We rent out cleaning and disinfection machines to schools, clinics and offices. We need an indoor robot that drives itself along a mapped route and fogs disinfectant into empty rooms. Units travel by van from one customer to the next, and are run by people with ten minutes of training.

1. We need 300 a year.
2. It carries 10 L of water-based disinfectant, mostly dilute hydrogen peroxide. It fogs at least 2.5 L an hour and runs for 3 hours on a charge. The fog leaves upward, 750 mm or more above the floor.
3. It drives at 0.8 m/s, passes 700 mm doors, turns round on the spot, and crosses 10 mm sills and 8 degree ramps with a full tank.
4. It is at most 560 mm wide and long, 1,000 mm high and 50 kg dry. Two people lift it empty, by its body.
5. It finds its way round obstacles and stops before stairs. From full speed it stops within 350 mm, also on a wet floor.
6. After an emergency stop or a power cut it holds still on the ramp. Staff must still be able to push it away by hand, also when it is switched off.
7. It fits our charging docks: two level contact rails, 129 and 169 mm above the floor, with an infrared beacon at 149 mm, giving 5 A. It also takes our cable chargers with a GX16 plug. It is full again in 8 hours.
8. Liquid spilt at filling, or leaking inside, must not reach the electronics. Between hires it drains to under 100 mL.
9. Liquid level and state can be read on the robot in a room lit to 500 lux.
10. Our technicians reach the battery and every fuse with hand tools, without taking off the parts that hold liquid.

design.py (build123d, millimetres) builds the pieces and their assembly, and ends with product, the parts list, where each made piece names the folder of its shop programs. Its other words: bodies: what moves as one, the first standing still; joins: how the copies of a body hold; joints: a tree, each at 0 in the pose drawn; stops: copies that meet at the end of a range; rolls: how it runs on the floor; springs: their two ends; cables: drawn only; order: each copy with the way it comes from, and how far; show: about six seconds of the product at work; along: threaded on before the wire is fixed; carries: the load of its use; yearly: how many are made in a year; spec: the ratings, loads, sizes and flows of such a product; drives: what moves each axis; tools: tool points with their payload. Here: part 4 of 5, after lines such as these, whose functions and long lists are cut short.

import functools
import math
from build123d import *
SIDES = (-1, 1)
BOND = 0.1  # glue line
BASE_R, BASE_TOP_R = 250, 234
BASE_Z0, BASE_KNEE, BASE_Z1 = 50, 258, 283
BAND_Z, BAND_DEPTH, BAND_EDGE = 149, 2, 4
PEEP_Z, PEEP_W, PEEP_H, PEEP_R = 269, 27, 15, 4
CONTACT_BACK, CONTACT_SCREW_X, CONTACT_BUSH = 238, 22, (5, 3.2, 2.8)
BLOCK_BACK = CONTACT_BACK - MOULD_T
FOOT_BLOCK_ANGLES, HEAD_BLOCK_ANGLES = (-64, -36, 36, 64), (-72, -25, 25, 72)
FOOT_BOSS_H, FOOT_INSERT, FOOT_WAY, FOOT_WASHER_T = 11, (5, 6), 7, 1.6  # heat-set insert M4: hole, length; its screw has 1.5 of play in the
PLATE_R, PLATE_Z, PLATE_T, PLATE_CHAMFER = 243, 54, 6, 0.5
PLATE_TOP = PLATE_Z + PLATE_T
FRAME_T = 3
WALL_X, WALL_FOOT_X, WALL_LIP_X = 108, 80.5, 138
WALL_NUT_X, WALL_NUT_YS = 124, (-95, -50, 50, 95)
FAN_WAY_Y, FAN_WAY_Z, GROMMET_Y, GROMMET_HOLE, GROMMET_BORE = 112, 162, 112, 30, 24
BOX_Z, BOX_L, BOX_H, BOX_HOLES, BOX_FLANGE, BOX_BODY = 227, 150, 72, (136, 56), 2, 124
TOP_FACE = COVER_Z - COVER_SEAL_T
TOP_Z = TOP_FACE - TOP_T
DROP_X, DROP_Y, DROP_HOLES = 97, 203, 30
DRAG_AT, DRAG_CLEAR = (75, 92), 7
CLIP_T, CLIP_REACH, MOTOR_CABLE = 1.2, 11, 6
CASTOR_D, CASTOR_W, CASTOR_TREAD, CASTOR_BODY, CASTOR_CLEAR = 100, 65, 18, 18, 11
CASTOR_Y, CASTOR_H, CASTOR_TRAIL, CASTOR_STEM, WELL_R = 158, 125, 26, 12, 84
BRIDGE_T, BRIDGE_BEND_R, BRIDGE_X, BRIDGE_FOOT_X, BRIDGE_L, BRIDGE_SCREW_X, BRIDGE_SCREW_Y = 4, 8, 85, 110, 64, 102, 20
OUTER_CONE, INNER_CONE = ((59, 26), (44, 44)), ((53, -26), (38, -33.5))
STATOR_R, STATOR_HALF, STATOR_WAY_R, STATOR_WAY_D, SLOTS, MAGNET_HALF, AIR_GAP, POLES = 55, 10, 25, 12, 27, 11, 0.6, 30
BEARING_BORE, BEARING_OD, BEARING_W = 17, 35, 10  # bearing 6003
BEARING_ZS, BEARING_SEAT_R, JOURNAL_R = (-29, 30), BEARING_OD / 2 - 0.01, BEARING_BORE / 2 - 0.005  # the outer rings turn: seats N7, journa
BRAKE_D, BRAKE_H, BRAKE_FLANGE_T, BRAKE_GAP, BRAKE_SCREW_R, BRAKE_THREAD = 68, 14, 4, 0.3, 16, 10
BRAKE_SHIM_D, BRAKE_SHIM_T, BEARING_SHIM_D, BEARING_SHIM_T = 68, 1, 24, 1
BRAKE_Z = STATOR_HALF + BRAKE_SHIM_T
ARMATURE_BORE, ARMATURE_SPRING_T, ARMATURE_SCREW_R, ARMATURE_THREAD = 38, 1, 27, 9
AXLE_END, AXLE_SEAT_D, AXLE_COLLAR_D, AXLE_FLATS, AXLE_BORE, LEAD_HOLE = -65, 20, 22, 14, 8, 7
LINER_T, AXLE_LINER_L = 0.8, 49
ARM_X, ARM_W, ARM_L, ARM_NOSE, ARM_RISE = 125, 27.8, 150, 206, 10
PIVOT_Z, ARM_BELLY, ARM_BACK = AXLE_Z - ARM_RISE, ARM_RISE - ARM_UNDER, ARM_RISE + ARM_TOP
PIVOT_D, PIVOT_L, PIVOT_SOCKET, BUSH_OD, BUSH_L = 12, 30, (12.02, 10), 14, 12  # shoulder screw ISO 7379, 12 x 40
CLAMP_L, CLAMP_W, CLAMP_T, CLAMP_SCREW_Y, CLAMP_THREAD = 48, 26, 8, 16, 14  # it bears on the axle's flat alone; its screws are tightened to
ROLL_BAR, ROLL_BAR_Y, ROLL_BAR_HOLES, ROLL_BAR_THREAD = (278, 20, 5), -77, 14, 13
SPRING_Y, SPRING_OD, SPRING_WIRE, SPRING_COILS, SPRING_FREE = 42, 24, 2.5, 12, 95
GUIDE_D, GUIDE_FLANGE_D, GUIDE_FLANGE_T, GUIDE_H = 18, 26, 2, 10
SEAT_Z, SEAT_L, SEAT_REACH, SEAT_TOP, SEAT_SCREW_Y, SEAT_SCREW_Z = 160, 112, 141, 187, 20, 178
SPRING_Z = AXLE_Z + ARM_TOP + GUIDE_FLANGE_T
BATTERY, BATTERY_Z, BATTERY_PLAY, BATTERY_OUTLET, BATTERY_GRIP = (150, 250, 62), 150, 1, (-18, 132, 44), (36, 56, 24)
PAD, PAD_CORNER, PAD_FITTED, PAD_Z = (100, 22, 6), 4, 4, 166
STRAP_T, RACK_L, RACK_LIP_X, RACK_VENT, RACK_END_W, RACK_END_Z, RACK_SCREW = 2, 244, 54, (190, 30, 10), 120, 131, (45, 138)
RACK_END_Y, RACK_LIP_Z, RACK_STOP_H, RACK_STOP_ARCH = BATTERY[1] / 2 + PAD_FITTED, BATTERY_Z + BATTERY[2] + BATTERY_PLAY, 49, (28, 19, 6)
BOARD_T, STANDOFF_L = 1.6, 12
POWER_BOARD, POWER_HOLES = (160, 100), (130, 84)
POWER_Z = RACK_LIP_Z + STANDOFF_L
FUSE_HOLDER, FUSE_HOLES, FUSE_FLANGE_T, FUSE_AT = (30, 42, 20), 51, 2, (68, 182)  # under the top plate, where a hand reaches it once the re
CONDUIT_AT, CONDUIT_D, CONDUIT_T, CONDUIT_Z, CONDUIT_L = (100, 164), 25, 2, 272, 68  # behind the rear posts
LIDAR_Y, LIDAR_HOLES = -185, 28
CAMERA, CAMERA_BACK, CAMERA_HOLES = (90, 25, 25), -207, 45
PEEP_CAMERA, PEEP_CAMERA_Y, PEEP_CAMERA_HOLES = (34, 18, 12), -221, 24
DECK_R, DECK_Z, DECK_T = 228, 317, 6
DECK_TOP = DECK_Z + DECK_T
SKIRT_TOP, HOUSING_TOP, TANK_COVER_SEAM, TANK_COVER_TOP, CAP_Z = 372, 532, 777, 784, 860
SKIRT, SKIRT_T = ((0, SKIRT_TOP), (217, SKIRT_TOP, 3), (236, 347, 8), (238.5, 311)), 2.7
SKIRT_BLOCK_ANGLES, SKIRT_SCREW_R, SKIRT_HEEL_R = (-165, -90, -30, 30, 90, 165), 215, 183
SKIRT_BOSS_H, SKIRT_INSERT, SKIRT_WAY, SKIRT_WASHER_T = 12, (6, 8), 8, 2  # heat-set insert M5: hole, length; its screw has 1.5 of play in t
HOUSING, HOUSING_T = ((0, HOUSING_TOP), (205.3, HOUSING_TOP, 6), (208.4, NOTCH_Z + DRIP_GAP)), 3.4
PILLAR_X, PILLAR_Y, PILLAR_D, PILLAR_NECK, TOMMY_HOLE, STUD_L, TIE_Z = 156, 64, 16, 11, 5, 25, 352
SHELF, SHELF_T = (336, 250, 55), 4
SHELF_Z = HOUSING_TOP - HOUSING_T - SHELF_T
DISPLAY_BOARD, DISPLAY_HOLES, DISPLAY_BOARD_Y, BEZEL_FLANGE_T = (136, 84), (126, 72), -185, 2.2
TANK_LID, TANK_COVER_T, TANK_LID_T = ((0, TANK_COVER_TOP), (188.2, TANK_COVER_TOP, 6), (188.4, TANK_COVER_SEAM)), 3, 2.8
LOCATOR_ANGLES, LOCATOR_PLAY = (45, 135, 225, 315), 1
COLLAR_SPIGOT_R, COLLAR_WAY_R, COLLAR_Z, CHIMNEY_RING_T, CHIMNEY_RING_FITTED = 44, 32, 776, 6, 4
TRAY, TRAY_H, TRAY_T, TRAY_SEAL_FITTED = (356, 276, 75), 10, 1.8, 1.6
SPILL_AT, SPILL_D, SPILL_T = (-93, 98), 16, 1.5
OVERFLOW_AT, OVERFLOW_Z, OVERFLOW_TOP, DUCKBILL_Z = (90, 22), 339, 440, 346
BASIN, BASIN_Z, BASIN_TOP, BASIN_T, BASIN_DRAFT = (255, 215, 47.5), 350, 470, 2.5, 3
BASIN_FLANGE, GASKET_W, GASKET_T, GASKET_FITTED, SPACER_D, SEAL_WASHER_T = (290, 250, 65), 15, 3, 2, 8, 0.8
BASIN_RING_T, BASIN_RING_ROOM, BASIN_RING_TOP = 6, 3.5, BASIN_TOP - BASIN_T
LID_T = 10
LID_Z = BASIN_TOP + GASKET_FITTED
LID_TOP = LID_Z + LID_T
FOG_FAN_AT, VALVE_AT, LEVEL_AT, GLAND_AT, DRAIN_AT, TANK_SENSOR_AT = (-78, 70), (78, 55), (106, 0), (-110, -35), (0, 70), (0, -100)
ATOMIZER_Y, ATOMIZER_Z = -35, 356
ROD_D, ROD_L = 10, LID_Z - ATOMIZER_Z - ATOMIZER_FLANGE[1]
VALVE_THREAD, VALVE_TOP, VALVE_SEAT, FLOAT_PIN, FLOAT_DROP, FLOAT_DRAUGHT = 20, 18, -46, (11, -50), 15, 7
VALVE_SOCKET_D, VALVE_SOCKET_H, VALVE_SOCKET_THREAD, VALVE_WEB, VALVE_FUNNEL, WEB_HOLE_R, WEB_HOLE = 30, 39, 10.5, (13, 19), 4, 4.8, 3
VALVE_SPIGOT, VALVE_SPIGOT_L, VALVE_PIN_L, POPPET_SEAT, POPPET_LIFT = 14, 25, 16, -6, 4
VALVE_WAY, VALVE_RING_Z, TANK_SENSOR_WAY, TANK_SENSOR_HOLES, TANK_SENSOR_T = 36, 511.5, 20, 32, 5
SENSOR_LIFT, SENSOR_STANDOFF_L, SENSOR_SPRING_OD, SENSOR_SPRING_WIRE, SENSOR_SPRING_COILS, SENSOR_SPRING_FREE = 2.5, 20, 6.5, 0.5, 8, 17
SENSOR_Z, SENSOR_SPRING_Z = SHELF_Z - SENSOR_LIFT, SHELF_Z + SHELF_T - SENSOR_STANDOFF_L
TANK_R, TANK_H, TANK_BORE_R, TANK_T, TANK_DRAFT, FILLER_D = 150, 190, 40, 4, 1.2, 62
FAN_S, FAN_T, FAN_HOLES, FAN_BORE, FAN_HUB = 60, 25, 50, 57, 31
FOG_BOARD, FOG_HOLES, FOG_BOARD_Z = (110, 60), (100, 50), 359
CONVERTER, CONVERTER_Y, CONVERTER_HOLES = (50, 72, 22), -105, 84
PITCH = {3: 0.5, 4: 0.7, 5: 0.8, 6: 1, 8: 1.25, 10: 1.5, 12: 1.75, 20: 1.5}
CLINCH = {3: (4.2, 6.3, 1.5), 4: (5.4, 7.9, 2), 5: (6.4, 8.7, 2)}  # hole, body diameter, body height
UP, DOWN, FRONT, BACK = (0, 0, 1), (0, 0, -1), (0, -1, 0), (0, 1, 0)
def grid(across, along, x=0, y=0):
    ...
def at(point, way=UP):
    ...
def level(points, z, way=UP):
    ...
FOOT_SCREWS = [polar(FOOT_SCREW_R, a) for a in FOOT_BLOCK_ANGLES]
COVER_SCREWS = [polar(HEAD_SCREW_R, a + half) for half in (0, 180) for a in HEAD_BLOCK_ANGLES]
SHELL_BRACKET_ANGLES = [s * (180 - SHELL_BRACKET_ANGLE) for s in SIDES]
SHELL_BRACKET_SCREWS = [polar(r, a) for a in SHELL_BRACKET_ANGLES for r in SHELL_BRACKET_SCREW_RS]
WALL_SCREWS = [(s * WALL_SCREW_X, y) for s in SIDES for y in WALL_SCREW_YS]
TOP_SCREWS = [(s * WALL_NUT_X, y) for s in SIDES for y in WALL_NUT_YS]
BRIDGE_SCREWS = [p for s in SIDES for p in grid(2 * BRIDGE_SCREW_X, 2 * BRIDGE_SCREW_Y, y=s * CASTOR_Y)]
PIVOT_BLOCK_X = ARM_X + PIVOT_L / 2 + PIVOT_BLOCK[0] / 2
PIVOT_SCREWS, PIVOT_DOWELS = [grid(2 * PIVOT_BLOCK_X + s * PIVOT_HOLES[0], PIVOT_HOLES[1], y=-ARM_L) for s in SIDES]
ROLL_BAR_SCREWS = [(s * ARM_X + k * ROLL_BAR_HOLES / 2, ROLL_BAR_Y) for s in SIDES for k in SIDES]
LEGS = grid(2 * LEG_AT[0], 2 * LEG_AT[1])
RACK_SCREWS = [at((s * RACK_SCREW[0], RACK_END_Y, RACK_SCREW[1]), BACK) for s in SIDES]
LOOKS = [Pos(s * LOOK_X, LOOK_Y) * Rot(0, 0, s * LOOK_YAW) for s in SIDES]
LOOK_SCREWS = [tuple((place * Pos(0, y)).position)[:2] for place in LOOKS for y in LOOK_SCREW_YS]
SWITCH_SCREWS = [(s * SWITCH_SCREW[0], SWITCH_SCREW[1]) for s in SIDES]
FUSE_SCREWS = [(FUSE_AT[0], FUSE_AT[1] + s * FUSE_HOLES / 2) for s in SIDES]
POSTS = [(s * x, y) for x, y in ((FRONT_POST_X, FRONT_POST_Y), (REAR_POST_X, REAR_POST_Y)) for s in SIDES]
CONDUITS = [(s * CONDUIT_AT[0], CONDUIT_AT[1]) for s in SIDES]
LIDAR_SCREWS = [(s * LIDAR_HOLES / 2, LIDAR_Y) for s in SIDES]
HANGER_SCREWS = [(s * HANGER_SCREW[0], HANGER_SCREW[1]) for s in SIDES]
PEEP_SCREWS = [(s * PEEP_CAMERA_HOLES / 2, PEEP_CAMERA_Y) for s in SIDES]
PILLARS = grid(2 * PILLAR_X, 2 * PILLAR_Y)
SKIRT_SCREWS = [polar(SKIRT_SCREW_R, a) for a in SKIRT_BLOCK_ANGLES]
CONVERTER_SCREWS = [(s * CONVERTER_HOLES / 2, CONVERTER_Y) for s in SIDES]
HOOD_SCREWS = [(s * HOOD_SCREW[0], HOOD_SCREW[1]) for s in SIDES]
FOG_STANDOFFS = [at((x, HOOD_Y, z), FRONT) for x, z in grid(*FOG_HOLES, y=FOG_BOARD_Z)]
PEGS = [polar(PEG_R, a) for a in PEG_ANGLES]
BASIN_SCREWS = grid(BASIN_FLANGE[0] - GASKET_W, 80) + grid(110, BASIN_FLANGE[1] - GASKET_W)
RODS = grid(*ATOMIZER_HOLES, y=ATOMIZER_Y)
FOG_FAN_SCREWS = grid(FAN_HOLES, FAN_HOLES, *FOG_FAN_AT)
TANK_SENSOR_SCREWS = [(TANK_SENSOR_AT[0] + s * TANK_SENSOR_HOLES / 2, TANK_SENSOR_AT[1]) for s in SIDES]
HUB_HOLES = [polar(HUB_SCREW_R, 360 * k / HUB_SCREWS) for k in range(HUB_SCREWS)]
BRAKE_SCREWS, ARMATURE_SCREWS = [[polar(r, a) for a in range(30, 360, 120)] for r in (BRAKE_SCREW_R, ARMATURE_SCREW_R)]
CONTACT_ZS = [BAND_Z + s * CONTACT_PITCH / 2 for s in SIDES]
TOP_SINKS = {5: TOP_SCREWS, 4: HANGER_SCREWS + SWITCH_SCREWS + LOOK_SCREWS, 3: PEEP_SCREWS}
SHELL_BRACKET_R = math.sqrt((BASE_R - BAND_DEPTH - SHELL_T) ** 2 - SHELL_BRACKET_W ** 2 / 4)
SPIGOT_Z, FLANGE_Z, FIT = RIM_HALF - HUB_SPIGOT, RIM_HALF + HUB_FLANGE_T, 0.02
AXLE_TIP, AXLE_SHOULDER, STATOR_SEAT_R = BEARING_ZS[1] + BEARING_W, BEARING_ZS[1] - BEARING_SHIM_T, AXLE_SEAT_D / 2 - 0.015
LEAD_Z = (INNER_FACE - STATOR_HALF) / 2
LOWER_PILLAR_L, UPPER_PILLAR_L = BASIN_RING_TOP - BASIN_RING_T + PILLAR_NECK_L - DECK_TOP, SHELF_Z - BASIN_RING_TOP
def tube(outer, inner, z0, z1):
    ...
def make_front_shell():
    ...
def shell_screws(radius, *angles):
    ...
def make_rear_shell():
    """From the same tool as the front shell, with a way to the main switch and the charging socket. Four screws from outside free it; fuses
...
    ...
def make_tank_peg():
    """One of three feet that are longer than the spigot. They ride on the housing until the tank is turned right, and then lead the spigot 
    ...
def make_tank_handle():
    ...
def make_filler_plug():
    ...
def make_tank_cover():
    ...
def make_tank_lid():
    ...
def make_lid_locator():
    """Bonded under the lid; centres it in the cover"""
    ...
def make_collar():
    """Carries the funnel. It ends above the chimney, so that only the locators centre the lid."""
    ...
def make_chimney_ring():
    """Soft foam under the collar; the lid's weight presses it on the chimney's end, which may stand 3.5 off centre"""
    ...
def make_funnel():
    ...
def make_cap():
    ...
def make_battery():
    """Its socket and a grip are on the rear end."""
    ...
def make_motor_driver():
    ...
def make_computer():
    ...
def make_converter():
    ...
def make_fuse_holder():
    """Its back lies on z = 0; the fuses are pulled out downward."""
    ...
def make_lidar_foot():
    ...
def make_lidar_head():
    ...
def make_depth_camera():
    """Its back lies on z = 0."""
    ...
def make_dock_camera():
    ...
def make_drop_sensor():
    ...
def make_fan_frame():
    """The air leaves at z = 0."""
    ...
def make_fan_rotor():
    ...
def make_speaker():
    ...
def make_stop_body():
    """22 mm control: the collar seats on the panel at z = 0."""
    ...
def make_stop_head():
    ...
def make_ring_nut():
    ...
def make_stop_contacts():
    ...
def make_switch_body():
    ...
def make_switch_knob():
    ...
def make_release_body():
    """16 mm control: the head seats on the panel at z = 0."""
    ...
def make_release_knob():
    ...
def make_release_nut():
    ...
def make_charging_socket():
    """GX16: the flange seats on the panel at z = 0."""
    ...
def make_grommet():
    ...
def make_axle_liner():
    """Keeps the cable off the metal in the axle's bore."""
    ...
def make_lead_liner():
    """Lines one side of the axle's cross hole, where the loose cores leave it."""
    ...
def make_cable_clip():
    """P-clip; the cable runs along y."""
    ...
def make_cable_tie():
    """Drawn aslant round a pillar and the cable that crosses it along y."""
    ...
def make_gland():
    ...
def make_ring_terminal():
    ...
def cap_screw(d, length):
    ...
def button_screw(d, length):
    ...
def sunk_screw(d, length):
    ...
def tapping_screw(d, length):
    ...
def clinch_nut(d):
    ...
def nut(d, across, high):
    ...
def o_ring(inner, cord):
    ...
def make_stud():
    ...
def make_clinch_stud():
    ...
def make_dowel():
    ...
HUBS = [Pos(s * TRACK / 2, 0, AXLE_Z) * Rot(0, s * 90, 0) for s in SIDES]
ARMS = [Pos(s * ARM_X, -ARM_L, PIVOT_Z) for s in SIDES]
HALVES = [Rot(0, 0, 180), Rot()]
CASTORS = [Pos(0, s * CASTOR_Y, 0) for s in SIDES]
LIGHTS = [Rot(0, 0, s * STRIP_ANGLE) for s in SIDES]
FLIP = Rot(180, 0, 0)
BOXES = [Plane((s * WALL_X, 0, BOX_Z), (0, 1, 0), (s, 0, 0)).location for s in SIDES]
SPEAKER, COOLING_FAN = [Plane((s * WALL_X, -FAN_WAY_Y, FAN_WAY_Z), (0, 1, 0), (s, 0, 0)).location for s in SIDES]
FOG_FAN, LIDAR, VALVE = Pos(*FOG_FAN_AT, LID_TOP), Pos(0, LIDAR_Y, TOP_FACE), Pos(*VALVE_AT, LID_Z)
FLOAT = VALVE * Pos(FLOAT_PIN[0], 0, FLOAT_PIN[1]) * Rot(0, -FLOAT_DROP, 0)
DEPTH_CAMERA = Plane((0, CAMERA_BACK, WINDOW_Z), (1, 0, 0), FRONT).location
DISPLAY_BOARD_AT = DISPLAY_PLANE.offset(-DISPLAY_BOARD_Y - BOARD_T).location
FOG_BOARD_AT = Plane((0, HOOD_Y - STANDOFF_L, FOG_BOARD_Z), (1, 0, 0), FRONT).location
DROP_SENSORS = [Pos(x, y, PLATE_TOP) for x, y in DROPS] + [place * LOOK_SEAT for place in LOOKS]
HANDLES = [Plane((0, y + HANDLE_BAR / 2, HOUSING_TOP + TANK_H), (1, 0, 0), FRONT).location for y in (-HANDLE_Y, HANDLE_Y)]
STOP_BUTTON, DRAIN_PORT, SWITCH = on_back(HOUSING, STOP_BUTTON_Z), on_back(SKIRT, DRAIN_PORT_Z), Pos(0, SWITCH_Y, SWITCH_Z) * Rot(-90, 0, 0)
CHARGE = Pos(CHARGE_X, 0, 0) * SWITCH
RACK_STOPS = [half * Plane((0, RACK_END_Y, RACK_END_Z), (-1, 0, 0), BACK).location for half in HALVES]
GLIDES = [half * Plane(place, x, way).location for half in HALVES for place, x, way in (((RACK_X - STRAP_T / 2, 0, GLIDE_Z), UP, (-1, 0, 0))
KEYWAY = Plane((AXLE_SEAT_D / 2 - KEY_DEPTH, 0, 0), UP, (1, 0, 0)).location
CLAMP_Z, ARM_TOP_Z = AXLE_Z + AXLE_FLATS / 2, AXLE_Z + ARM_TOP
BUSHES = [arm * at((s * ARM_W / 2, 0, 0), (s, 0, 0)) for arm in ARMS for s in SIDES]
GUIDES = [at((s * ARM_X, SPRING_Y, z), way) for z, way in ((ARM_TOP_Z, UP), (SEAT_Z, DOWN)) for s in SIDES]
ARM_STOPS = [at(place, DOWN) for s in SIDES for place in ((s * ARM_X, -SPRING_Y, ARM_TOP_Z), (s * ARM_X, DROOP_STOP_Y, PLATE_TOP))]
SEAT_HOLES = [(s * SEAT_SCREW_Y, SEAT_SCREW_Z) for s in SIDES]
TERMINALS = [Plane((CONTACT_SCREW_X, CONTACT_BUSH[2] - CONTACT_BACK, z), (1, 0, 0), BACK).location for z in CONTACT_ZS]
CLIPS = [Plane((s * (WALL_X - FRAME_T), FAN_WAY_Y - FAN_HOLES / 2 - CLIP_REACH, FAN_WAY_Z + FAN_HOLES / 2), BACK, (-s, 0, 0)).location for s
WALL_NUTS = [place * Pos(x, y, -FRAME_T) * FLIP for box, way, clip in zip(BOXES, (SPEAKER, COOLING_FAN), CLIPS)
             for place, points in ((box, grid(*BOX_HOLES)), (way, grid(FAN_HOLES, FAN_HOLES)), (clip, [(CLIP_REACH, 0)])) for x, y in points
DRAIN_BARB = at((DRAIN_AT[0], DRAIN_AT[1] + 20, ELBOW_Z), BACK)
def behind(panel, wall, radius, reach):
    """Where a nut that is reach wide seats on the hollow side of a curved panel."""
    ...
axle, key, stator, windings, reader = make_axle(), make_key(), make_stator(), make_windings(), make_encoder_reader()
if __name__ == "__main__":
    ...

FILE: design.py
    rim, magnets, tyre, encoder_ring, hub_seal = make_rim(), make_magnet_ring(), make_tyre(), make_encoder_ring(), make_hub_seal()
    outer_cover, inner_cover, bearing_inner, bearing_outer = make_outer_hub_cover(), make_inner_hub_cover(), make_bearing_inner(), make_bearing_outer()
    arm, clamp, pivot_block, pivot_bush, pivot_screw = make_swing_arm(), make_axle_clamp(), make_pivot_block(), make_pivot_bush(), make_pivot_screw()
    spring, guide, seat, arm_stop = make_spring(), make_spring_guide(), make_spring_seat(), make_arm_stop()
    wall, bridge, post = make_side_wall(), make_castor_bridge(), make_post()
    leg, leg_stud, battery_stop, pad, glide = make_battery_leg(), make_clinch_stud(), make_battery_stop(), make_battery_pad(), make_battery_glide()
    grommet, drop_sensor = make_grommet(), make_drop_sensor()
    castor_stem, castor_body, castor_wheel = make_castor_stem(), make_castor_body(), make_castor_wheel()
    strip, channel, tape, contact, terminal = make_light_strip(), make_light_channel(), make_lamp_tape(), make_dock_contact(), make_ring_terminal()
    foot_block, head_block, skirt_block, locator = make_foot_block(), make_head_block(), make_skirt_block(), make_lid_locator()
    lower_pillar, upper_pillar, stud, rod = make_lower_pillar(), make_upper_pillar(), make_stud(), make_hanger_rod()
    fan_frame, fan_rotor, standoff = make_fan_frame(), make_fan_rotor(), tube(CLINCH[3][0], 3, 0, STANDOFF_L)
    axle_liner, lead_liner, brake, armature, conduit = make_axle_liner(), make_lead_liner(), make_brake(), make_brake_armature(), make_conduit()
    dowel, stop_post, shell_bracket, sensor_hanger = make_dowel(), make_stop_post(), make_shell_bracket(), make_sensor_hanger()
    peg, handle, tray_seal = make_tank_peg(), make_tank_handle(), o_ring(PILLAR_NECK, 2)
    foot_insert, skirt_insert = [tube(hole, hole - 1, -length, 0) for hole, length in (FOOT_INSERT, SKIRT_INSERT)]
    shell_washer, skirt_washer, sensor_washer = tube(12, 4.3, 0, FOOT_WASHER_T), tube(15, 5.3, 0, SKIRT_WASHER_T), tube(7, 3.2, 0, 0.5)
    brake_shim, bearing_shim = make_brake_shim(), tube(BEARING_SHIM_D, BEARING_BORE + 0.2, 0, BEARING_SHIM_T)
    sensor_standoff, sensor_spring = tube(CLINCH[3][0], 3, 0, SENSOR_STANDOFF_L), make_sensor_spring()
    washer, seal_washer, gasket_spacer = tube(18, 6.4, 0, 1.6), tube(9, 4.3, 0, SEAL_WASHER_T), tube(SPACER_D, 4.3, 0, GASKET_FITTED)
    ring_nut, contact_bush, cable_clip, cable_tie, hose_clip = make_ring_nut(), make_contact_bush(), make_cable_clip(), make_cable_tie(), make_hose_clip()

    assembly = Compound(children=[
        Pos() * make_base_plate(),  # Base plate-1
        *[place * wall for place in HALVES],  # Side wall
        *[place * cap_screw(5, 10) for place in level(WALL_SCREWS, PLATE_TOP + FRAME_T)],  # Wall screw
        *[w * place * clinch_nut(5) for w in HALVES for place in level([(WALL_NUT_X, y) for y in WALL_NUT_YS], TOP_Z - FRAME_T, DOWN)],  # Lip nut
        *[w * place * FLIP * clinch_nut(5) for w in HALVES for place in on_wall(SEAT_HOLES, WALL_X - FRAME_T)],  # Seat nut
        *[place * clinch_nut(4) for place in WALL_NUTS],  # Wall nut
        *[place * cable_clip for place in CLIPS],  # Cable clip
        *[place * Pos(CLIP_REACH, 0, 2 * CLIP_T) * button_screw(4, 8) for place in CLIPS],  # Clip screw
        *[w * place * grommet for w in HALVES for place in on_wall([(s * GROMMET_Y, BOX_Z) for s in SIDES])],  # Grommet
        *[place * bridge for place in CASTORS],  # Castor bridge
        *[place * cap_screw(5, 10) for place in level(BRIDGE_SCREWS, PLATE_TOP + BRIDGE_T)],  # Bridge screw
        *[place * castor_stem for place in CASTORS],  # Castor stem
        *[place * castor_body for place in CASTORS],  # Castor body
        *[c * at((s * (CASTOR_W / 2 - CASTOR_TREAD), CASTOR_TRAIL, CASTOR_D / 2), (s, 0, 0)) * castor_wheel for c in CASTORS for s in SIDES],  # Castor wheel
        *[place * Pos(0, 0, CASTOR_H + BRIDGE_T) * nut(CASTOR_STEM, 18, 12) for place in CASTORS],  # Castor nut
        Pos(*DRAG_AT, PLATE_Z) * make_drag_lead(),  # Drag lead-1
        at((*DRAG_AT, PLATE_Z - 1), DOWN) * button_screw(5, 6),  # Drag lead screw-1
        *[place * drop_sensor for place in DROP_SENSORS],  # Drop sensor
        *[place * Pos(s * DROP_HOLES / 2, 0, 2) * button_screw(3, 8) for place in DROP_SENSORS for s in SIDES],  # Drop sensor screw

        *[Pos(s * PIVOT_BLOCK_X, -ARM_L, PLATE_TOP) * half * pivot_block for s, half in zip(SIDES, HALVES[::-1])],  # Pivot block
        *[place * dowel for place in level(PIVOT_DOWELS, PLATE_Z)],  # Pivot dowel
        *[place * button_screw(6, 20) for place in level(PIVOT_SCREWS, PLATE_Z, DOWN)],  # Pivot block screw
        *[at((s * (ARM_X + PIVOT_L / 2 + PIVOT_SOCKET[1]), -ARM_L, PIVOT_Z), (-s, 0, 0)) * pivot_screw for s in SIDES],  # Pivot screw
        *[place * arm_stop for place in ARM_STOPS],  # Arm stop
        *[place * arm for place in ARMS],  # Swing arm
        *[place * pivot_bush for place in BUSHES],  # Pivot bush
        *[Pos(s * ARM_X, 0, CLAMP_Z) * clamp for s in SIDES],  # Axle clamp
        *[place * cap_screw(6, 20) for place in level(grid(2 * ARM_X, 2 * CLAMP_SCREW_Y), CLAMP_Z + CLAMP_T)],  # Clamp screw
        Pos(0, 0, ARM_TOP_Z) * make_roll_bar(),  # Roll bar-1
        *[place * cap_screw(5, 16) for place in level(ROLL_BAR_SCREWS, ARM_TOP_Z + ROLL_BAR[2])],  # Roll bar screw
        *[place * guide for place in GUIDES],  # Spring guide
        *[place * Pos(0, 0, GUIDE_H) * button_screw(4, 16) for place in GUIDES],  # Guide screw
        *[Pos(s * ARM_X, SPRING_Y, SPRING_Z) * spring for s in SIDES],  # Spring
        *[place * seat for place in HALVES],  # Spring seat
        *[Pos(s * ARM_X, SPRING_Y, SEAT_Z + FRAME_T) * clinch_nut(4) for s in SIDES],  # Guide nut
        *[at((s * ARM_X, -SPRING_Y, SEAT_Z), DOWN) * stop_post for s in SIDES],  # Stop post
        *[Pos(s * ARM_X, -SPRING_Y, SEAT_Z + FRAME_T) * button_screw(5, 12) for s in SIDES],  # Stop post screw
        *[w * place * button_screw(5, 10) for w in HALVES for place in on_wall(SEAT_HOLES, WALL_X + FRAME_T)],  # Seat screw

        *[hub * axle for hub in HUBS],  # Axle
        *[hub * KEYWAY * key for hub in HUBS],  # Stator key
        *[hub * Pos(0, 0, LEAD_Z - LEAD_HOLE / 2 - AXLE_LINER_L) * axle_liner for hub in HUBS],  # Axle liner
        *[hub * at((0, 0, LEAD_Z), (s, 0, 0)) * lead_liner for hub in HUBS for s in SIDES],  # Lead liner
        *[hub * stator for hub in HUBS],  # Stator
        *[hub * face * windings for hub in HUBS for face in (FLIP, Rot())],  # Windings
        *[hub * reader for hub in HUBS],  # Encoder reader
        *[hub * Pos(0, 0, STATOR_HALF) * brake_shim for hub in HUBS],  # Brake shim
        *[hub * brake for hub in HUBS],  # Brake
        *[hub * place * cap_screw(4, 12) for hub in HUBS for place in level(BRAKE_SCREWS, BRAKE_Z + BRAKE_FLANGE_T)],  # Brake screw
        *[hub * armature for hub in HUBS],  # Brake armature
        *[hub * place * button_screw(3, 8) for hub in HUBS for place in level(ARMATURE_SCREWS, BEARING_ZS[1] - ARMATURE_SPRING_T, DOWN)],  # Armature screw
        *[hub * Pos(0, 0, AXLE_SHOULDER) * bearing_shim for hub in HUBS],  # Bearing shim
        *[hub * Pos(0, 0, z) * bearing_inner for hub in HUBS for z in BEARING_ZS],  # Bearing inner ring
        *[hub * Pos(0, 0, z) * bearing_outer for hub in HUBS for z in BEARING_ZS],  # Bearing outer ring
        *[hub * rim for hub in HUBS],  # Rim
        *[hub * magnets for hub in HUBS],  # Magnet ring
        *[hub * tyre for hub in HUBS],  # Tyre
        *[hub * inner_cover for hub in HUBS],  # Inner hub cover
        *[hub * encoder_ring for hub in HUBS],  # Encoder ring
        *[hub * Pos(0, 0, INNER_CONE[1][1]) * hub_seal for hub in HUBS],  # Hub seal
        *[hub * outer_cover for hub in HUBS],  # Outer hub cover
        *[hub * place * button_screw(4, 12) for hub in HUBS for place in level(HUB_HOLES, -FLANGE_Z, DOWN)],  # Inner hub screw
        *[hub * place * button_screw(4, 12) for hub in HUBS for place in level(HUB_HOLES, FLANGE_Z)],  # Outer hub screw

        BOXES[0] * make_motor_driver(),  # Motor driver-1
        BOXES[1] * make_computer(),  # Computer-1
        *[box * place * button_screw(4, 8) for box in BOXES for place in level(grid(*BOX_HOLES), BOX_FLANGE)],  # Case screw
        SPEAKER * make_speaker(),  # Speaker-1
        *[SPEAKER * place * button_screw(4, 8) for place in level(grid(FAN_HOLES, FAN_HOLES), 2)],  # Speaker screw
        *[place * fan_frame for place in (COOLING_FAN, FOG_FAN)],  # Fan frame
        *[place * fan_rotor for place in (COOLING_FAN, FOG_FAN)],  # Fan rotor
        *[COOLING_FAN * place * button_screw(4, 30) for place in level(grid(FAN_HOLES, FAN_HOLES), FAN_T)],  # Cooling fan screw
        Pos() * make_battery_tray(),  # Battery tray-1
        *[place * leg_stud for place in level(LEGS, BATTERY_Z, DOWN)],  # Leg stud
        *[place * leg for place in level(LEGS, PLATE_TOP)],  # Battery leg
        *[place * button_screw(5, 16) for place in level(LEGS, PLATE_Z, DOWN)],  # Leg screw
        *[half * place * Pos(0, 0, -STRAP_T) * FLIP * clinch_nut(4) for half in HALVES for place in RACK_SCREWS],  # Tray nut
        *[place * glide for place in GLIDES],  # Battery glide
        Pos(0, 0, BATTERY_Z) * make_battery(),  # Battery-1
        *[place * battery_stop for place in RACK_STOPS],  # Battery stop
        *[place * Pos(0, PAD_Z - RACK_END_Z, -PAD[2]) * pad for place in RACK_STOPS],  # Battery pad
        *[half * place * Pos(0, 0, STRAP_T) * cap_screw(4, 8) for half in HALVES for place in RACK_SCREWS],  # Battery stop screw
        *[place * standoff for place in level(grid(*POWER_HOLES), RACK_LIP_Z) + FOG_STANDOFFS],  # Standoff
        Pos(0, 0, POWER_Z) * make_power_board(),  # Power board-1
        *[board * place * button_screw(3, 6) for board, holes in ((Pos(0, 0, POWER_Z), POWER_HOLES), (FOG_BOARD_AT, FOG_HOLES)) for place in level(grid(*holes), BOARD_T)],  # Board screw

        Pos() * make_top_plate(),  # Top plate-1
        *[place * sunk_screw(5, 12) for place in level(TOP_SCREWS, TOP_FACE)],  # Top plate screw
        *[place * post for place in level(POSTS, TOP_FACE)],  # Post
        *[place * cap_screw(8, 20) for place in level(POSTS, TOP_Z, DOWN)],  # Post screw
        LIDAR * make_lidar_foot(),  # Lidar foot-1
        LIDAR * make_lidar_head(),  # Lidar head-1
        *[place * button_screw(3, 10) for place in level(LIDAR_SCREWS, TOP_Z, DOWN)],  # Lidar screw
        Pos() * make_camera_hanger(),  # Camera hanger-1
        Pos() * make_switch_hanger(),  # Switch hanger-1
        *[place * sensor_hanger for place in LOOKS],  # Sensor hanger
        *[place * clinch_nut(4) for points, t in ((HANGER_SCREWS, STRAP_T), (SWITCH_SCREWS, FRAME_T), (LOOK_SCREWS, STRAP_T)) for place in level(points, TOP_Z - t, DOWN)],  # Hanger nut
        *[place * sunk_screw(4, 10) for place in level(TOP_SINKS[4], TOP_FACE)],  # Hanger screw
        DEPTH_CAMERA * make_depth_camera(),  # Depth camera-1
        *[DEPTH_CAMERA * at((s * CAMERA_HOLES / 2, 0, -STRAP_T), DOWN) * button_screw(3, 6) for s in SIDES],  # Depth camera screw
        Pos(0, PEEP_CAMERA_Y, TOP_Z) * make_dock_camera(),  # Dock camera-1
        *[place * sunk_screw(3, 10) for place in level(PEEP_SCREWS, TOP_FACE)],  # Dock camera screw
        Pos(*FUSE_AT, TOP_Z) * make_fuse_holder(),  # Fuse holder-1
        *[place * button_screw(3, 6) for place in level(FUSE_SCREWS, TOP_Z - FUSE_FLANGE_T, DOWN)],  # Fuse holder screw
        Pos() * make_shell_seal(),  # Shell seal-1
        Pos() * make_cover_seal(),  # Cover seal-1
        Pos() * make_top_cover(),  # Top cover-1
        *[place * sunk_screw(3, 20) for place in level(COVER_SCREWS, BASE_Z1)],  # Cover screw

        Pos() * make_front_shell(),  # Front shell-1
        Rot(0, 0, 180) * make_rear_shell(),  # Rear shell-1
        *[Rot(0, 0, a) * shell_bracket for a in SHELL_BRACKET_ANGLES],  # Shell bracket
        *[place * FLIP * clinch_nut(4) for place in shell_screws(SHELL_BRACKET_R - FRAME_T, *SHELL_BRACKET_ANGLES)],  # Shell bracket nut
        *[place * cap_screw(5, 10) for place in level(SHELL_BRACKET_SCREWS, PLATE_TOP + FRAME_T)],  # Shell bracket screw
        *[place * button_screw(4, 10) for place in shell_screws(BASE_R - BAND_DEPTH, *SHELL_BRACKET_ANGLES)],  # Rear shell screw
        *[Rot(0, 0, a) * foot_block for a in FOOT_BLOCK_ANGLES],  # Foot block
        *[place * foot_insert for place in level(FOOT_SCREWS, PLATE_TOP + FOOT_BOSS_H)],  # Foot insert
        *[place * shell_washer for place in level(FOOT_SCREWS, PLATE_Z, DOWN)],  # Shell washer
        *[place * button_screw(4, 20) for place in level(FOOT_SCREWS, PLATE_Z - FOOT_WASHER_T, DOWN)],  # Shell screw
        *[Rot(0, 0, a) * head_block for a in HEAD_BLOCK_ANGLES],  # Head block
        Pos() * make_window_frame(),  # Window frame-1
        Pos() * make_window(),  # Window-1
        Pos(0, 0, PEEP_Z - (PANE_R + BOND) * math.sin(BEVEL)) * Rot(-math.degrees(BEVEL), 0, 0) * make_small_window(),  # Small window-1
        *[place * channel for place in LIGHTS],  # Light channel
        *[place * tape for place in LIGHTS],  # Lamp tape
        *[place * strip for place in LIGHTS],  # Light strip
        Pos() * make_contact_block(),  # Contact block-1
        *[Pos(0, 0, z) * contact for z in CONTACT_ZS],  # Dock contact
        *[place * terminal for place in TERMINALS],  # Ring terminal
        *[place * FLIP * contact_bush for place in TERMINALS],  # Contact bush
        *[place * Pos(0, 0, 0.8) * button_screw(3, 8) for place in TERMINALS],  # Terminal screw
        *[at((-CONTACT_SCREW_X, -BLOCK_BACK, z), BACK) * button_screw(3, 8) for z in CONTACT_ZS],  # Contact screw
        at((0, -BLOCK_BACK, BAND_Z), FRONT) * make_docking_eye(),  # Docking eye-1
        SWITCH * make_switch_body(),  # Main switch-1
        SWITCH * make_switch_knob(),  # Main switch knob-1
        SWITCH * Pos(0, 0, 2 - FRAME_T) * ring_nut,  # Main switch nut-1
        CHARGE * make_charging_socket(),  # Charging socket-1
        CHARGE * Pos(0, 0, -FRAME_T) * FLIP * nut(16, 19, 3),  # Charging socket nut-1

        Pos() * make_deck(),  # Deck-1
        *[place * sunk_screw(8, 20) for place in level(POSTS, DECK_TOP)],  # Deck screw
        *[place * conduit for place in level(CONDUITS, CONDUIT_Z)],  # Conduit
        *[place * lower_pillar for place in level(PILLARS, DECK_TOP)],  # Lower pillar

        *[place * button_screw(6, 20) for place in level(PILLARS, DECK_Z, DOWN)],  # Pillar screw
        *[Pos(x, y, TIE_Z) * HALVES[x > 0] * cable_tie for x, y in PILLARS],  # Cable tie
        Pos() * make_drip_tray(),  # Drip tray-1
        *[place * tray_seal for place in level(PILLARS, DECK_TOP + TRAY_T + TRAY_SEAL_FITTED / 2)],  # Tray seal
        Pos(*SPILL_AT) * make_spill_pipe(),  # Spill pipe-1
        Pos() * make_board_hood(),  # Board hood-1
        *[place * clinch_nut(4) for place in level(HOOD_SCREWS, DECK_TOP + STRAP_T)],  # Hood nut
        *[place * button_screw(4, 10) for place in level(HOOD_SCREWS, DECK_Z, DOWN)],  # Hood screw
        FOG_BOARD_AT * make_fog_board(),  # Fog board-1
        Pos() * make_skirt(),  # Skirt-1
        *[Rot(0, 0, a) * skirt_block for a in SKIRT_BLOCK_ANGLES],  # Skirt block
        *[place * skirt_insert for place in level(SKIRT_SCREWS, DECK_TOP + SKIRT_BOSS_H)],  # Skirt insert
        *[place * skirt_washer for place in level(SKIRT_SCREWS, DECK_Z, DOWN)],  # Skirt washer
        *[place * button_screw(5, 20) for place in level(SKIRT_SCREWS, DECK_Z - SKIRT_WASHER_T, DOWN)],  # Skirt screw
        DRAIN_PORT * make_drain_coupling(),  # Drain coupling-1
        Pos() * make_drain_hose(),  # Drain hose-1
        *[place * hose_clip for place in (DRAIN_PORT * Pos(0, 0, -22), DRAIN_BARB)],  # Hose clip
        behind(DRAIN_PORT, SKIRT_T, SKIRT[-1][0], 17) * nut(12, 15, 4),  # Drain nut-1

        Pos() * make_basin_lid(),  # Basin lid-1
        Pos() * make_fog_dome(),  # Fog dome-1
        Pos() * make_chimney(),  # Chimney-1
        Pos(*FOG_FAN_AT) * make_air_duct(),  # Air duct-1
        *[place * button_screw(4, 35) for place in level(FOG_FAN_SCREWS, LID_TOP + FAN_T)],  # Fog fan screw
        Pos(0, CONVERTER_Y, LID_TOP) * Rot(0, 0, 90) * make_converter(),  # Converter-1
        *[place * button_screw(4, 12) for place in level(CONVERTER_SCREWS, LID_TOP + 2)],  # Converter screw
        Pos(0, ATOMIZER_Y, ATOMIZER_Z) * make_atomizer(),  # Atomizer-1
        *[place * rod for place in level(RODS, LID_Z - ROD_L)],  # Hanger rod
        *[place * button_screw(4, 12) for place in level(RODS, ATOMIZER_Z, DOWN)],  # Atomizer screw
        *[place * seal_washer for place in level(RODS, LID_TOP)],  # Seal washer
        *[place * cap_screw(4, 20) for place in level(RODS, LID_TOP + SEAL_WASHER_T)],  # Rod screw
        VALVE * make_float_valve(),  # Float valve-1
        FLOAT * make_float(),  # Float-1
        Pos(*VALVE_AT, LID_TOP) * make_valve_socket(),  # Valve socket-1
        at((*VALVE_AT, LID_TOP + VALVE_WEB[0]), DOWN) * button_screw(3, VALVE_PIN_L),  # Valve pin-1
        Pos(*LEVEL_AT, LID_Z) * make_level_switch(),  # Level switch-1
        Pos(*GLAND_AT, LID_TOP) * make_gland(),  # Gland-1
        Pos(0, 0, BASIN_TOP) * make_basin_gasket(),  # Basin gasket-1
        *[place * gasket_spacer for place in level(BASIN_SCREWS, BASIN_TOP)],  # Gasket spacer
        Pos() * make_basin(),  # Basin-1
        Pos() * make_basin_ring(),  # Basin ring-1
        *[place * button_screw(4, 20) for place in level(BASIN_SCREWS, LID_TOP)],  # Basin screw
        Pos(*OVERFLOW_AT) * make_overflow_pipe(),  # Overflow pipe-1
        Pos(*OVERFLOW_AT, DUCKBILL_Z) * make_duckbill(),  # Duckbill-1
        Pos(*DRAIN_AT, BASIN_Z) * make_drain_elbow(),  # Drain elbow-1
        Pos(*DRAIN_AT, BASIN_Z + BASIN_T) * make_drain_screw(),  # Drain screw-1
        *[place * stud for place in level(PILLARS, (DECK_TOP + LOWER_PILLAR_L + BASIN_RING_TOP + STUD_L) / 2)],  # Pillar stud
        *[place * upper_pillar for place in level(PILLARS, BASIN_RING_TOP)],  # Upper pillar
        Pos() * make_tank_shelf(),  # Tank shelf-1
        *[place * sensor_standoff for place in level(TANK_SENSOR_SCREWS, SHELF_Z + SHELF_T, DOWN)],  # Sensor standoff
        Pos(*TANK_SENSOR_AT, SENSOR_Z) * make_tank_sensor(),  # Tank sensor-1
        *[place * sensor_spring for place in level(TANK_SENSOR_SCREWS, SENSOR_SPRING_Z)],  # Sensor spring
        *[place * sensor_washer for place in level(TANK_SENSOR_SCREWS, SENSOR_SPRING_Z, DOWN)],  # Sensor washer
        *[place * button_screw(3, 6) for place in level(TANK_SENSOR_SCREWS, SENSOR_SPRING_Z - 0.5, DOWN)],  # Tank sensor screw

        Pos() * make_housing(),  # Housing-1
        Pos() * make_display_bezel(),  # Display bezel-1
        Pos() * make_display_window(),  # Display window-1
        Pos() * make_display_lens(),  # Display lens-1
        Pos() * make_diffuser(),  # Diffuser-1
        DISPLAY_BOARD_AT * make_display_board(),  # Display board-1
        DISPLAY_BOARD_AT * Pos(0, 0, BOARD_T) * make_light_mask(),  # Light mask-1
        *[DISPLAY_BOARD_AT * place * tapping_screw(2.9, 9.5) for place in level(grid(*DISPLAY_HOLES), 0, DOWN)],  # Display screw
        STOP_BUTTON * make_stop_body(),  # Stop button-1
        STOP_BUTTON * make_stop_head(),  # Stop button head-1
        STOP_BUTTON * make_stop_contacts(),  # Stop button contacts-1
        behind(STOP_BUTTON, HOUSING_T, HOUSING[1][0], 29) * Pos(0, 0, 8) * ring_nut,  # Stop button nut-1
        RELEASE * make_release_body(),  # Release button-1
        RELEASE * make_release_knob(),  # Release button knob-1
        behind(RELEASE, HOUSING_T, HOUSING[1][0], 21) * Pos(0, 0, 5) * make_release_nut(),  # Release button nut-1

        Pos() * make_tank_cover(),  # Tank cover-1
        *[place * washer for place in level(PILLARS, HOUSING_TOP + TANK_COVER_T)],  # Cover washer
        *[place * button_screw(6, 25) for place in level(PILLARS, HOUSING_TOP + TANK_COVER_T + 1.6)],  # Tank cover screw
        Pos() * make_tank(),  # Tank-1
        *[place * peg for place in level(PEGS, HOUSING_TOP, DOWN)],  # Tank peg
        *[place * handle for place in HANDLES],  # Tank handle
        Pos(*VALVE_AT, HOUSING_TOP) * make_tank_valve(),  # Tank valve-1
        Pos(*VALVE_AT, HOUSING_TOP + POPPET_SEAT + POPPET_LIFT) * make_tank_poppet(),  # Tank poppet-1
        at((*VALVE_AT, HOUSING_TOP), DOWN) * nut(VALVE_THREAD, 26, 6),  # Valve nut-1
        Pos(*VALVE_AT, VALVE_RING_Z) * o_ring(VALVE_SPIGOT - 3, 2),  # Valve ring-1
        Pos(*VALVE_AT, HOUSING_TOP + TANK_H) * make_filler_plug(),  # Filler plug-1
        Pos() * make_tank_lid(),  # Tank lid-1
        *[Rot(0, 0, a) * locator for a in LOCATOR_ANGLES],  # Lid locator
        Pos() * make_collar(),  # Collar-1
        Pos(0, 0, COLLAR_Z - CHIMNEY_RING_T) * make_chimney_ring(),  # Chimney ring-1
        Pos() * make_funnel(),  # Funnel-1
        Pos() * make_cap(),  # Cap-1
    ])


# ---- Pieces

WHITE, TURQUOISE, BLACK, TYRE_GREY, FRAME_BLACK = "#f2f2f0 plastic", "#4fe3e6 plastic", "#161616 plastic", "#3c3c3c rubber", "black paint"


def made(name, material, finish):
    return {name: {"folder": name.lower().replace(" ", "_"), "material": material, "finish": finish}}


def unit(name, bought, material, finish, grams, *threads, **more):
    return {name: {"bought": bought, "material": material, "finish": finish, "grams": grams, **({"threads": list(threads)} if threads else {}), **more}}


def standard(bought, *names, **more):
    return {name: {"bought": bought, **more} for name in names}


def thread(male, d, z0, z1, x=0, y=0, pitch=None):
    return {"male": male, "d": d, "pitch": pitch or PITCH[d], "from": [x, y, z0], "to": [x, y, z1]}


MOTOR = "brushless hub motor stator 110 x 20, 24 V 150 W, 5 N m, Hall sensors"
CASTOR = "twin-wheel swivel castor 100, ball race, stem M12 x 22, 60 kg"
LIDAR_UNIT = "scanning lidar with brushless motor, 360 degrees, 20 m, 10 Hz, 5 V 1.5 W"
FAN = "sealed axial fan with brushless motor, IP68, 60 x 60 x 25, 12 V 2 W, 38 m3/h"
STOP = "emergency stop button 22 mm, 40 mm head, twist release, 2 NC"
ISOLATOR = "rotary battery switch 22 mm, 24 V 50 A"
PUSH = "panel push button 16 mm, momentary, flush, 3 A"
INLET = "panel socket GX16, 2 poles, 125 V 7 A"
FLOAT_UNIT = "mini float valve M20 x 1.5, bore 4, PP with FKM seat and face seal"
TANK_OUTLET = "self-closing tank outlet M20 x 1.5 with sprung poppet, PP with FKM seals, bore 8"
DRAIN = "flush bulkhead elbow M12 with FKM face seal, hose 8"
STEEL, STRONG_STEEL, SHEET, ALUMINIUM = "mild steel S235", "structural steel S355", "aluminium 5052-H32", "aluminium 6061-T6"
STAINLESS = {"finish": "stainless steel", "material": "stainless steel 316"}

PIECES = {
    **made("Front shell", "ABS V0", WHITE), **made("Rear shell", "ABS V0", WHITE), **made("Top cover", "ABS", "#303030 plastic"),
    **made("Window", "acrylic", "#262626 plastic"), **made("Window frame", "ABS", BLACK), **made("Small window", "acrylic", "#0c0c0c plastic"),
    **made("Light strip", "acrylic", TURQUOISE), **made("Light channel", "ABS V0", WHITE),
    **made("Contact block", "ABS V0", "#4a4a4a plastic"), **made("Dock contact", "brass C260", "nickel"), **made("Contact bush", "brass C260", "brass"),
    **made("Foot block", "ABS", WHITE), **made("Head block", "ABS", WHITE), **made("Skirt block", "ABS", WHITE), **made("Lid locator", "ABS", WHITE),
    **made("Base plate", STEEL, FRAME_BLACK), **made("Side wall", STEEL, FRAME_BLACK), **made("Castor bridge", STRONG_STEEL, FRAME_BLACK),
    **made("Battery tray", STEEL, "zinc steel"), **made("Battery pad", "foam", "dark grey foam"),
    **made("Camera hanger", STEEL, FRAME_BLACK), **made("Switch hanger", STEEL, FRAME_BLACK),
    **made("Top plate", SHEET, "aluminium"), **made("Post", "aluminium 6063-T6", "#3a3a3a paint"), **made("Deck", SHEET, "#3a3a3a paint"),
    **made("Swing arm", ALUMINIUM, "aluminium"), **made("Pivot block", "steel C45", "blackened steel"), **made("Axle clamp", STRONG_STEEL, "zinc steel"),
    **made("Spring seat", STEEL, "zinc steel"), **made("Spring guide", "acetal (POM)", BLACK), **made("Spring", "stainless steel 304", "stainless steel"),
    **made("Axle", "steel C45", "blackened steel"), **made("Rim", ALUMINIUM, "aluminium"),
    **made("Outer hub cover", ALUMINIUM, "#444444 paint"), **made("Inner hub cover", ALUMINIUM, "#444444 paint"),
    **made("Skirt", "ABS", WHITE), **made("Housing", "ABS", WHITE), **made("Tank cover", "HDPE", WHITE), **made("Tank lid", "ABS", WHITE),
    **made("Display bezel", "ABS", "chrome"), **made("Display lens", "acrylic", "#0c0c0c plastic"), **made("Diffuser", "acrylic", "white plastic"),
    **made("Light mask", "ABS", BLACK),
    **made("Lower pillar", ALUMINIUM, "aluminium"), **made("Upper pillar", ALUMINIUM, "aluminium"), **made("Tank shelf", SHEET, "aluminium"),
    **made("Drip tray", "PETG", "grey plastic"), **made("Basin", "PP", "#dfe6e8 plastic"), **made("Basin lid", "PP", "#c9cfd2 plastic"),
    **made("Basin gasket", "foam", "black foam"), **made("Chimney", "PP", "grey plastic"), **made("Air duct", "PP", "grey plastic"),
    **made("Fog dome", "PP", "#c9cfd2 plastic"), **made("Hanger rod", "PVC", "dark grey plastic"), **made("Sensor spring", "stainless steel 304", "stainless steel"),
    **made("Tank", "HDPE", "#dbeaf0 plastic"), **made("Collar", "PVC", WHITE), **made("Funnel", "PETG", WHITE), **made("Cap", "PETG", TURQUOISE),
    **made("Power board", "FR4", "green"), **made("Fog board", "FR4", "green"), **made("Display board", "FR4", "green"),
    **made("Roll bar", "spring steel", FRAME_BLACK), **made("Stop post", ALUMINIUM, "aluminium"), **made("Sensor hanger", STEEL, FRAME_BLACK),
    **made("Shell bracket", STEEL, "zinc steel"), **made("Conduit", "PVC", "#3a3a3a plastic"), **made("Board hood", SHEET, "aluminium"),
    **made("Basin ring", SHEET, "aluminium"), **made("Spill pipe", "PVC", "#3a3a3a plastic"), **made("Overflow pipe", "PP", "grey plastic"),
    **made("Valve socket", "PVC", "dark grey plastic"), **made("Tank peg", "HDPE", "#dbeaf0 plastic"), **made("Tank handle", "HDPE", "#dbeaf0 plastic"),
    **made("Chimney ring", "foam", "black foam"), **made("Cover seal", "rubber EPDM", "black rubber"), **made("Display window", "acrylic", "smoked clear"),
    **made("Battery leg", ALUMINIUM, "aluminium"), **made("Battery stop", STEEL, "zinc steel"), **made("Brake shim", "stainless steel 304", "stainless steel"),

    **unit("Stator", MOTOR, "laminated silicon steel", "steel", 850, *[thread(False, 4, STATOR_HALF, STATOR_HALF - BRAKE_THREAD, x, y) for x, y in BRAKE_SCREWS]),
    **unit("Windings", MOTOR, "copper", "copper", 170),
    **unit("Brake", "permanent-magnet power-off brake 68 x 14, 5 N m, 12 V 10 W", "steel", "zinc steel", 240),
    **unit("Brake armature", "brake armature plate 68 x 38 on a flat spring", "steel", "blackened steel", 85),
    **unit("Magnet ring", "hub motor rotor ring 120 x 22, 30 neodymium poles", "steel with magnets", "nickel", 255),
    **unit("Encoder reader", "magnetic encoder reader, 4096 counts, 5 V", "FR4", "green", 3),
    **unit("Encoder ring", "magnetic encoder pole ring 56 x 44", "bonded ferrite", BLACK, 5),
    **unit("Tyre", "solid rubber tyre 170 x 52, bore 136", "rubber NR", TYRE_GREY, 410),
    **unit("Hub seal", "rotary shaft seal 17 x 28 x 4, NBR", "rubber NBR", "black rubber", 3),
    **unit("Stator key", "parallel key DIN6885 A 6 x 6 x 14, steel C45", "steel C45", "steel", 3.6),
    **unit("Pivot bush", "flanged plain bush 12 x 14 x 12, flange 20, plastic", "filled pa6 with solid lubricant", "dark grey plastic", 0.9),
    **unit("Pivot screw", "shoulder screw 12 x 40, M10, ISO 7379, 12.9", "alloy steel 12.9", "blackened steel", 57.9, thread(True, 10, -3, -16)),
    **unit("Castor stem", CASTOR, "zinc steel", "zinc steel", 110, thread(True, CASTOR_STEM, CASTOR_H, CASTOR_H + 22)),
    **unit("Castor body", CASTOR, "pa6", "#484848 plastic", 120), **unit("Castor wheel", CASTOR, "pa6 with a polyurethane tread", "#484848 plastic", 90),
    **unit("Castor nut", "prevailing-torque nut M12", "zinc steel", "zinc steel", 17, thread(False, CASTOR_STEM, 0, 12)),
    **unit("Drag lead", "antistatic drag lead with eye, 47 long", "conductive plastic", "#484848 plastic", 5),
    **unit("Battery", "lithium-ion battery pack 25.9 V 28 Ah with protection board and thermistor", "cells in a case", "#2456a8 plastic", 4800),
    **unit("Motor driver", "two-channel brushless servo driver, 18 to 36 V, 15 A each, 30 A peak, CAN, safe-torque-off input, brake terminals looped through to the motor sockets", "aluminium", "#25282c paint", 430),
    **unit("Computer", "fanless navigation computer with inertial sensor, wireless and lift radio, 12 V 12 W", "aluminium", "#8d949a paint", 520),
    **unit("Converter", "potted step-up converter, IP68, 18 to 32 V in, 48 V 4 A out", "aluminium", "aluminium", 190),
    **unit("Fuse holder", "six-way holder for mini blade fuses, 30 x 42, with leads and fuses, 32 V 30 A", "pa6", BLACK, 35),
    **unit("Lidar foot", LIDAR_UNIT, "PC", "#3a3a3a plastic", 35, *[thread(False, 3, 0, 7, s * LIDAR_HOLES / 2) for s in SIDES]),
    **unit("Lidar head", LIDAR_UNIT, "PC", "#444444 plastic", 15),
    **unit("Depth camera", "infrared depth camera, USB, 5 V 2 W", "aluminium", "#25282c paint", 75, *[thread(False, 3, 0, 6, s * CAMERA_HOLES / 2) for s in SIDES]),
    **unit("Dock camera", "camera module, USB, 5 V 0.5 W", "aluminium", "#25282c paint", 15, *[thread(False, 3, 0, -7, s * PEEP_CAMERA_HOLES / 2) for s in SIDES]),
    **unit("Docking eye", "infrared docking receiver, 5 V", "PC", "#dcd8f0 plastic", 3),
    **unit("Drop sensor", "infrared time-of-flight drop sensor, 20 to 1000 mm, 100 Hz, 5 V, RS-485 in and out", "ABS", BLACK, 6),
    **unit("Lamp tape", "LED tape 8 x 210, 12 V 1.5 W", "silicone on flexible laminate", "white plastic", 4),
    **unit("Speaker", "loudspeaker 60 x 60, 8 ohm, 3 W", "steel", "#25282c paint", 85),
    **unit("Fan frame", FAN, "pbt, glass-filled", "black plastic", 38), **unit("Fan rotor", FAN, "pbt, glass-filled", "dark grey plastic", 26),
    **unit("Stop button", STOP, "pa6", "yellow plastic", 14, thread(True, 22, -13, -0.5, pitch=1.5)), **unit("Stop button head", STOP, "pa6", "red plastic", 14),
    **unit("Stop button contacts", STOP, "pa6", "grey plastic", 28), **unit("Stop button nut", STOP, "pa6", "grey plastic", 4, thread(False, 22, -8, -2, pitch=1.5)),
    **unit("Main switch", ISOLATOR, "pa6", BLACK, 40, thread(True, 22, -16, -0.5, pitch=1.5)), **unit("Main switch knob", ISOLATOR, "pa6", "dark grey plastic", 4),
    **unit("Main switch nut", ISOLATOR, "pa6", "grey plastic", 4, thread(False, 22, -8, -2, pitch=1.5)),
    **unit("Release button", PUSH, "stainless steel 304", "stainless steel", 13.7, thread(True, 16, -15, 0, pitch=1)), **unit("Release button knob", PUSH, "stainless steel 304", "stainless steel", 2.3),
    **unit("Release button nut", PUSH, "nickel brass", "nickel", 2.4, thread(False, 16, -2, -5, pitch=1)),
    **unit("Charging socket", INLET, "zinc", "nickel", 11, thread(True, 16, -10, 0, pitch=1)), **unit("Charging socket nut", INLET, "zinc", "nickel", 2.2, thread(False, 16, 0, 3, pitch=1)),
    **unit("Shell seal", "self-adhesive closed-cell EPDM foam strip 6 x 5, 1460 long", "foam", "black foam", 6),
    **unit("Battery glide", "self-adhesive felt tape 10 x 1.5, 220 long", "felt", "dark grey felt", 0.9),
    **unit("Bearing shim", "shim ring 17 x 24 x 1, steel, DIN 988", "steel", "steel", 1.7),
    **unit("Ring terminal", "flag ring terminal M3, 2.5 mm2", "tinned copper", "nickel", 1),
    **unit("Grommet", "rubber grommet for a 30 mm hole, 30 x 24, 3 mm panel", "rubber", "black rubber", 3.3, flexible=True),
    **unit("Axle liner", "silicone cable sleeving 8 x 6.4, 49 long", "silicone", "black rubber", 1),
    **unit("Lead liner", "silicone cable sleeving 7 x 5.4, 8 long", "silicone", "black rubber", 0.1),
    **unit("Atomizer", "ultrasonic atomizer, six discs, 1.7 MHz, 48 V 135 W, 3 L/h, with dry and thermal cut-out", "stainless steel 304", "stainless steel", 950),
    **unit("Float valve", FLOAT_UNIT, "PP", "white plastic", 17, thread(True, VALVE_THREAD, 0, VALVE_TOP, pitch=1.5)), **unit("Float", FLOAT_UNIT, "PP", "#3f7fd0 plastic", 8),
    **unit("Tank valve", TANK_OUTLET, "PP", "white plastic", 4.5, thread(True, VALVE_THREAD, TANK_T, POPPET_SEAT - 2)), **unit("Tank poppet", TANK_OUTLET, "PP", "white plastic", 0.5),
    **unit("Duckbill", "slip-on duckbill valve for a 16 mm pipe, silicone", "silicone", "white rubber", 1.2),
    **unit("Valve nut", "back nut M20 x 1.5, PP", "PP", "white plastic", 2, thread(False, VALVE_THREAD, 0, 6, pitch=1.5)),
    **unit("Level switch", "sealed float switch with two floats, M10 with face seal, 5 to 24 V", "PP", "white plastic", 16, thread(True, 10, 0, LID_T + 2)),
    **unit("Tank sensor", "ultrasonic through-wall level sensor with coupling pad, 15 to 300 mm, pulse output, 5 V", "ABS", BLACK, 10),
    **unit("Drain elbow", DRAIN, "PP", "white plastic", 3, thread(False, 12, 0, -6, pitch=1.5)),
    **unit("Drain screw", DRAIN, "PP", "white plastic", 0.8, thread(True, 12, 0, -BASIN_T - 5, pitch=1.5)),
    **unit("Drain coupling", "self-closing panel coupling M12, hose 8, PP with FKM seals", "PP", "white plastic", 4, thread(True, 12, -12, 0, pitch=1.5)),
    **unit("Drain hose", "silicone hose 8 x 12, 145 long", "silicone", "white rubber", 10),
    **unit("Hose clip", "ear clamp for a 12 mm hose, 6 wide, stainless", "stainless steel 304", "stainless steel", 1.4),
    **unit("Drain nut", "back nut M12 x 1.5, PP", "PP", "white plastic", 0.5, thread(False, 12, 0, 4, pitch=1.5)),
    **unit("Filler plug", "vented filler plug for a 62 mm hole", "rubber EPDM", "#3f7fd0 rubber", 35),
    **unit("Cable clip", "nylon P-clip 6 mm, 10 wide, M4, black", "pa6", BLACK, 0.65), **unit("Cable tie", "cable tie 3.6 x 140, nylon, 180 N", "pa66", "white plastic", 0.71, flexible=True),
    **unit("Seal washer", "ptfe washer M4, 4.3 x 9 x 0.8", "PTFE", "white plastic", 0.1), **unit("Gasket spacer", "spacer washer M4, 4.3 x 8 x 2, PP", "PP", "white plastic", 0.1),
    **unit("Cover washer", "large washer ISO 7093 M6", "stainless steel 304", "stainless steel", 2.8),
    **unit("Shell washer", "thick washer DIN 7349 M4, 4.3 x 12 x 1.6", "steel", "zinc steel", 1.2), **unit("Skirt washer", "thick washer DIN 7349 M5, 5.3 x 15 x 2", "steel", "zinc steel", 2.4),

    **standard("BEARING 6003", "Bearing inner ring", "Bearing outer ring"), **standard("FOOT 16x6", "Arm stop"), **standard("GLAND M12", "Gland"),
    **standard("ORING 11x2", "Valve ring", "Tray seal", material="rubber FKM"), **standard("ISO2338 5x16", "Pivot dowel"),
    **standard("CLINCH M5", "Lip nut", "Seat nut"), **standard("CLINCH M4", "Wall nut", "Guide nut", "Hanger nut", "Shell bracket nut", "Hood nut", "Tray nut"),
    **standard("STANDOFF M3x12", "Standoff"), **standard("INSERT M4x6", "Foot insert"), **standard("INSERT M5x8", "Skirt insert"), **standard("ROD M6x25", "Pillar stud"),
    **standard("STUD M5x12", "Leg stud"), **standard("STANDOFF M3x20", "Sensor standoff", **STAINLESS), **standard("ISO7089 M3", "Sensor washer", **STAINLESS),
    **standard("ISO4762 M4x12", "Brake screw"), **standard("ISO4762 M4x8", "Battery stop screw"), **standard("ISO4762 M5x10", "Wall screw", "Bridge screw", "Shell bracket screw"),
    **standard("ISO4762 M5x16", "Roll bar screw"), **standard("ISO4762 M6x20", "Clamp screw"), **standard("ISO4762 M8x20", "Post screw"),
    **standard("ISO7380 M3x6", "Board screw", "Depth camera screw", "Fuse holder screw"), **standard("ISO7380 M3x6", "Tank sensor screw", **STAINLESS),
    **standard("ISO7380 M3x8", "Drop sensor screw", "Contact screw", "Terminal screw", "Armature screw"),
    **standard("ISO7380 M3x10", "Lidar screw"), **standard("ISO7380 M4x8", "Case screw", "Speaker screw", "Clip screw"), **standard("ISO7380 M4x10", "Rear shell screw", "Hood screw"),
    **standard("ISO7380 M4x12", "Inner hub screw", "Outer hub screw"), **standard("ISO7380 M4x16", "Guide screw"), **standard("ISO7380 M4x20", "Shell screw"),
    **standard("ISO7380 M4x30", "Cooling fan screw"), **standard("ISO7380 M5x6", "Drag lead screw"), **standard("ISO7380 M5x10", "Seat screw"),
    **standard("ISO7380 M5x16", "Leg screw"), **standard("ISO7380 M5x20", "Skirt screw"),
    **standard("ISO7380 M5x12", "Stop post screw"), **standard("ISO7380 M6x20", "Pivot block screw", "Pillar screw"), **standard("ISO7380 M6x25", "Tank cover screw", **STAINLESS),
    **standard("ISO10642 M3x10", "Dock camera screw"), **standard("ISO10642 M3x20", "Cover screw", finish="blackened steel"), **standard("ISO10642 M4x10", "Hanger screw"),
    **standard("ISO10642 M5x12", "Top plate screw"), **standard("ISO10642 M8x20", "Deck screw"), **standard("TAPPING 2.9x9.5", "Display screw"),
    **standard("ISO7380 M3x16", "Valve pin", **STAINLESS), **standard("ISO7380 M4x12", "Atomizer screw", "Converter screw", **STAINLESS),
    **standard("ISO7380 M4x20", "Basin screw", **STAINLESS), **standard("ISO7380 M4x35", "Fog fan screw", **STAINLESS), **standard("ISO4762 M4x20", "Rod screw", **STAINLESS),
}


# ---- Bodies, joints and joins

HANDS, ENDS = ("left", "right"), ("front", "rear")


def some(name, count=1, k=0):
    """The k-th run of count copies of a piece."""
    return [f"{name}-{k * count + i + 1}" for i in range(count)]


def each(k, *names):
    return [f"{name}-{k + 1}" for name in names]


def hinge(name, on, moves, place, axis, **more):
    return {"name": name, "type": "hinge", "on": on, "moves": moves, "at": place, "axis": axis, **more}


def joined(how, copies, hosts):
    return [[copy, hosts[i * len(hosts) // len(copies)], how] for i, copy in enumerate(copies)]
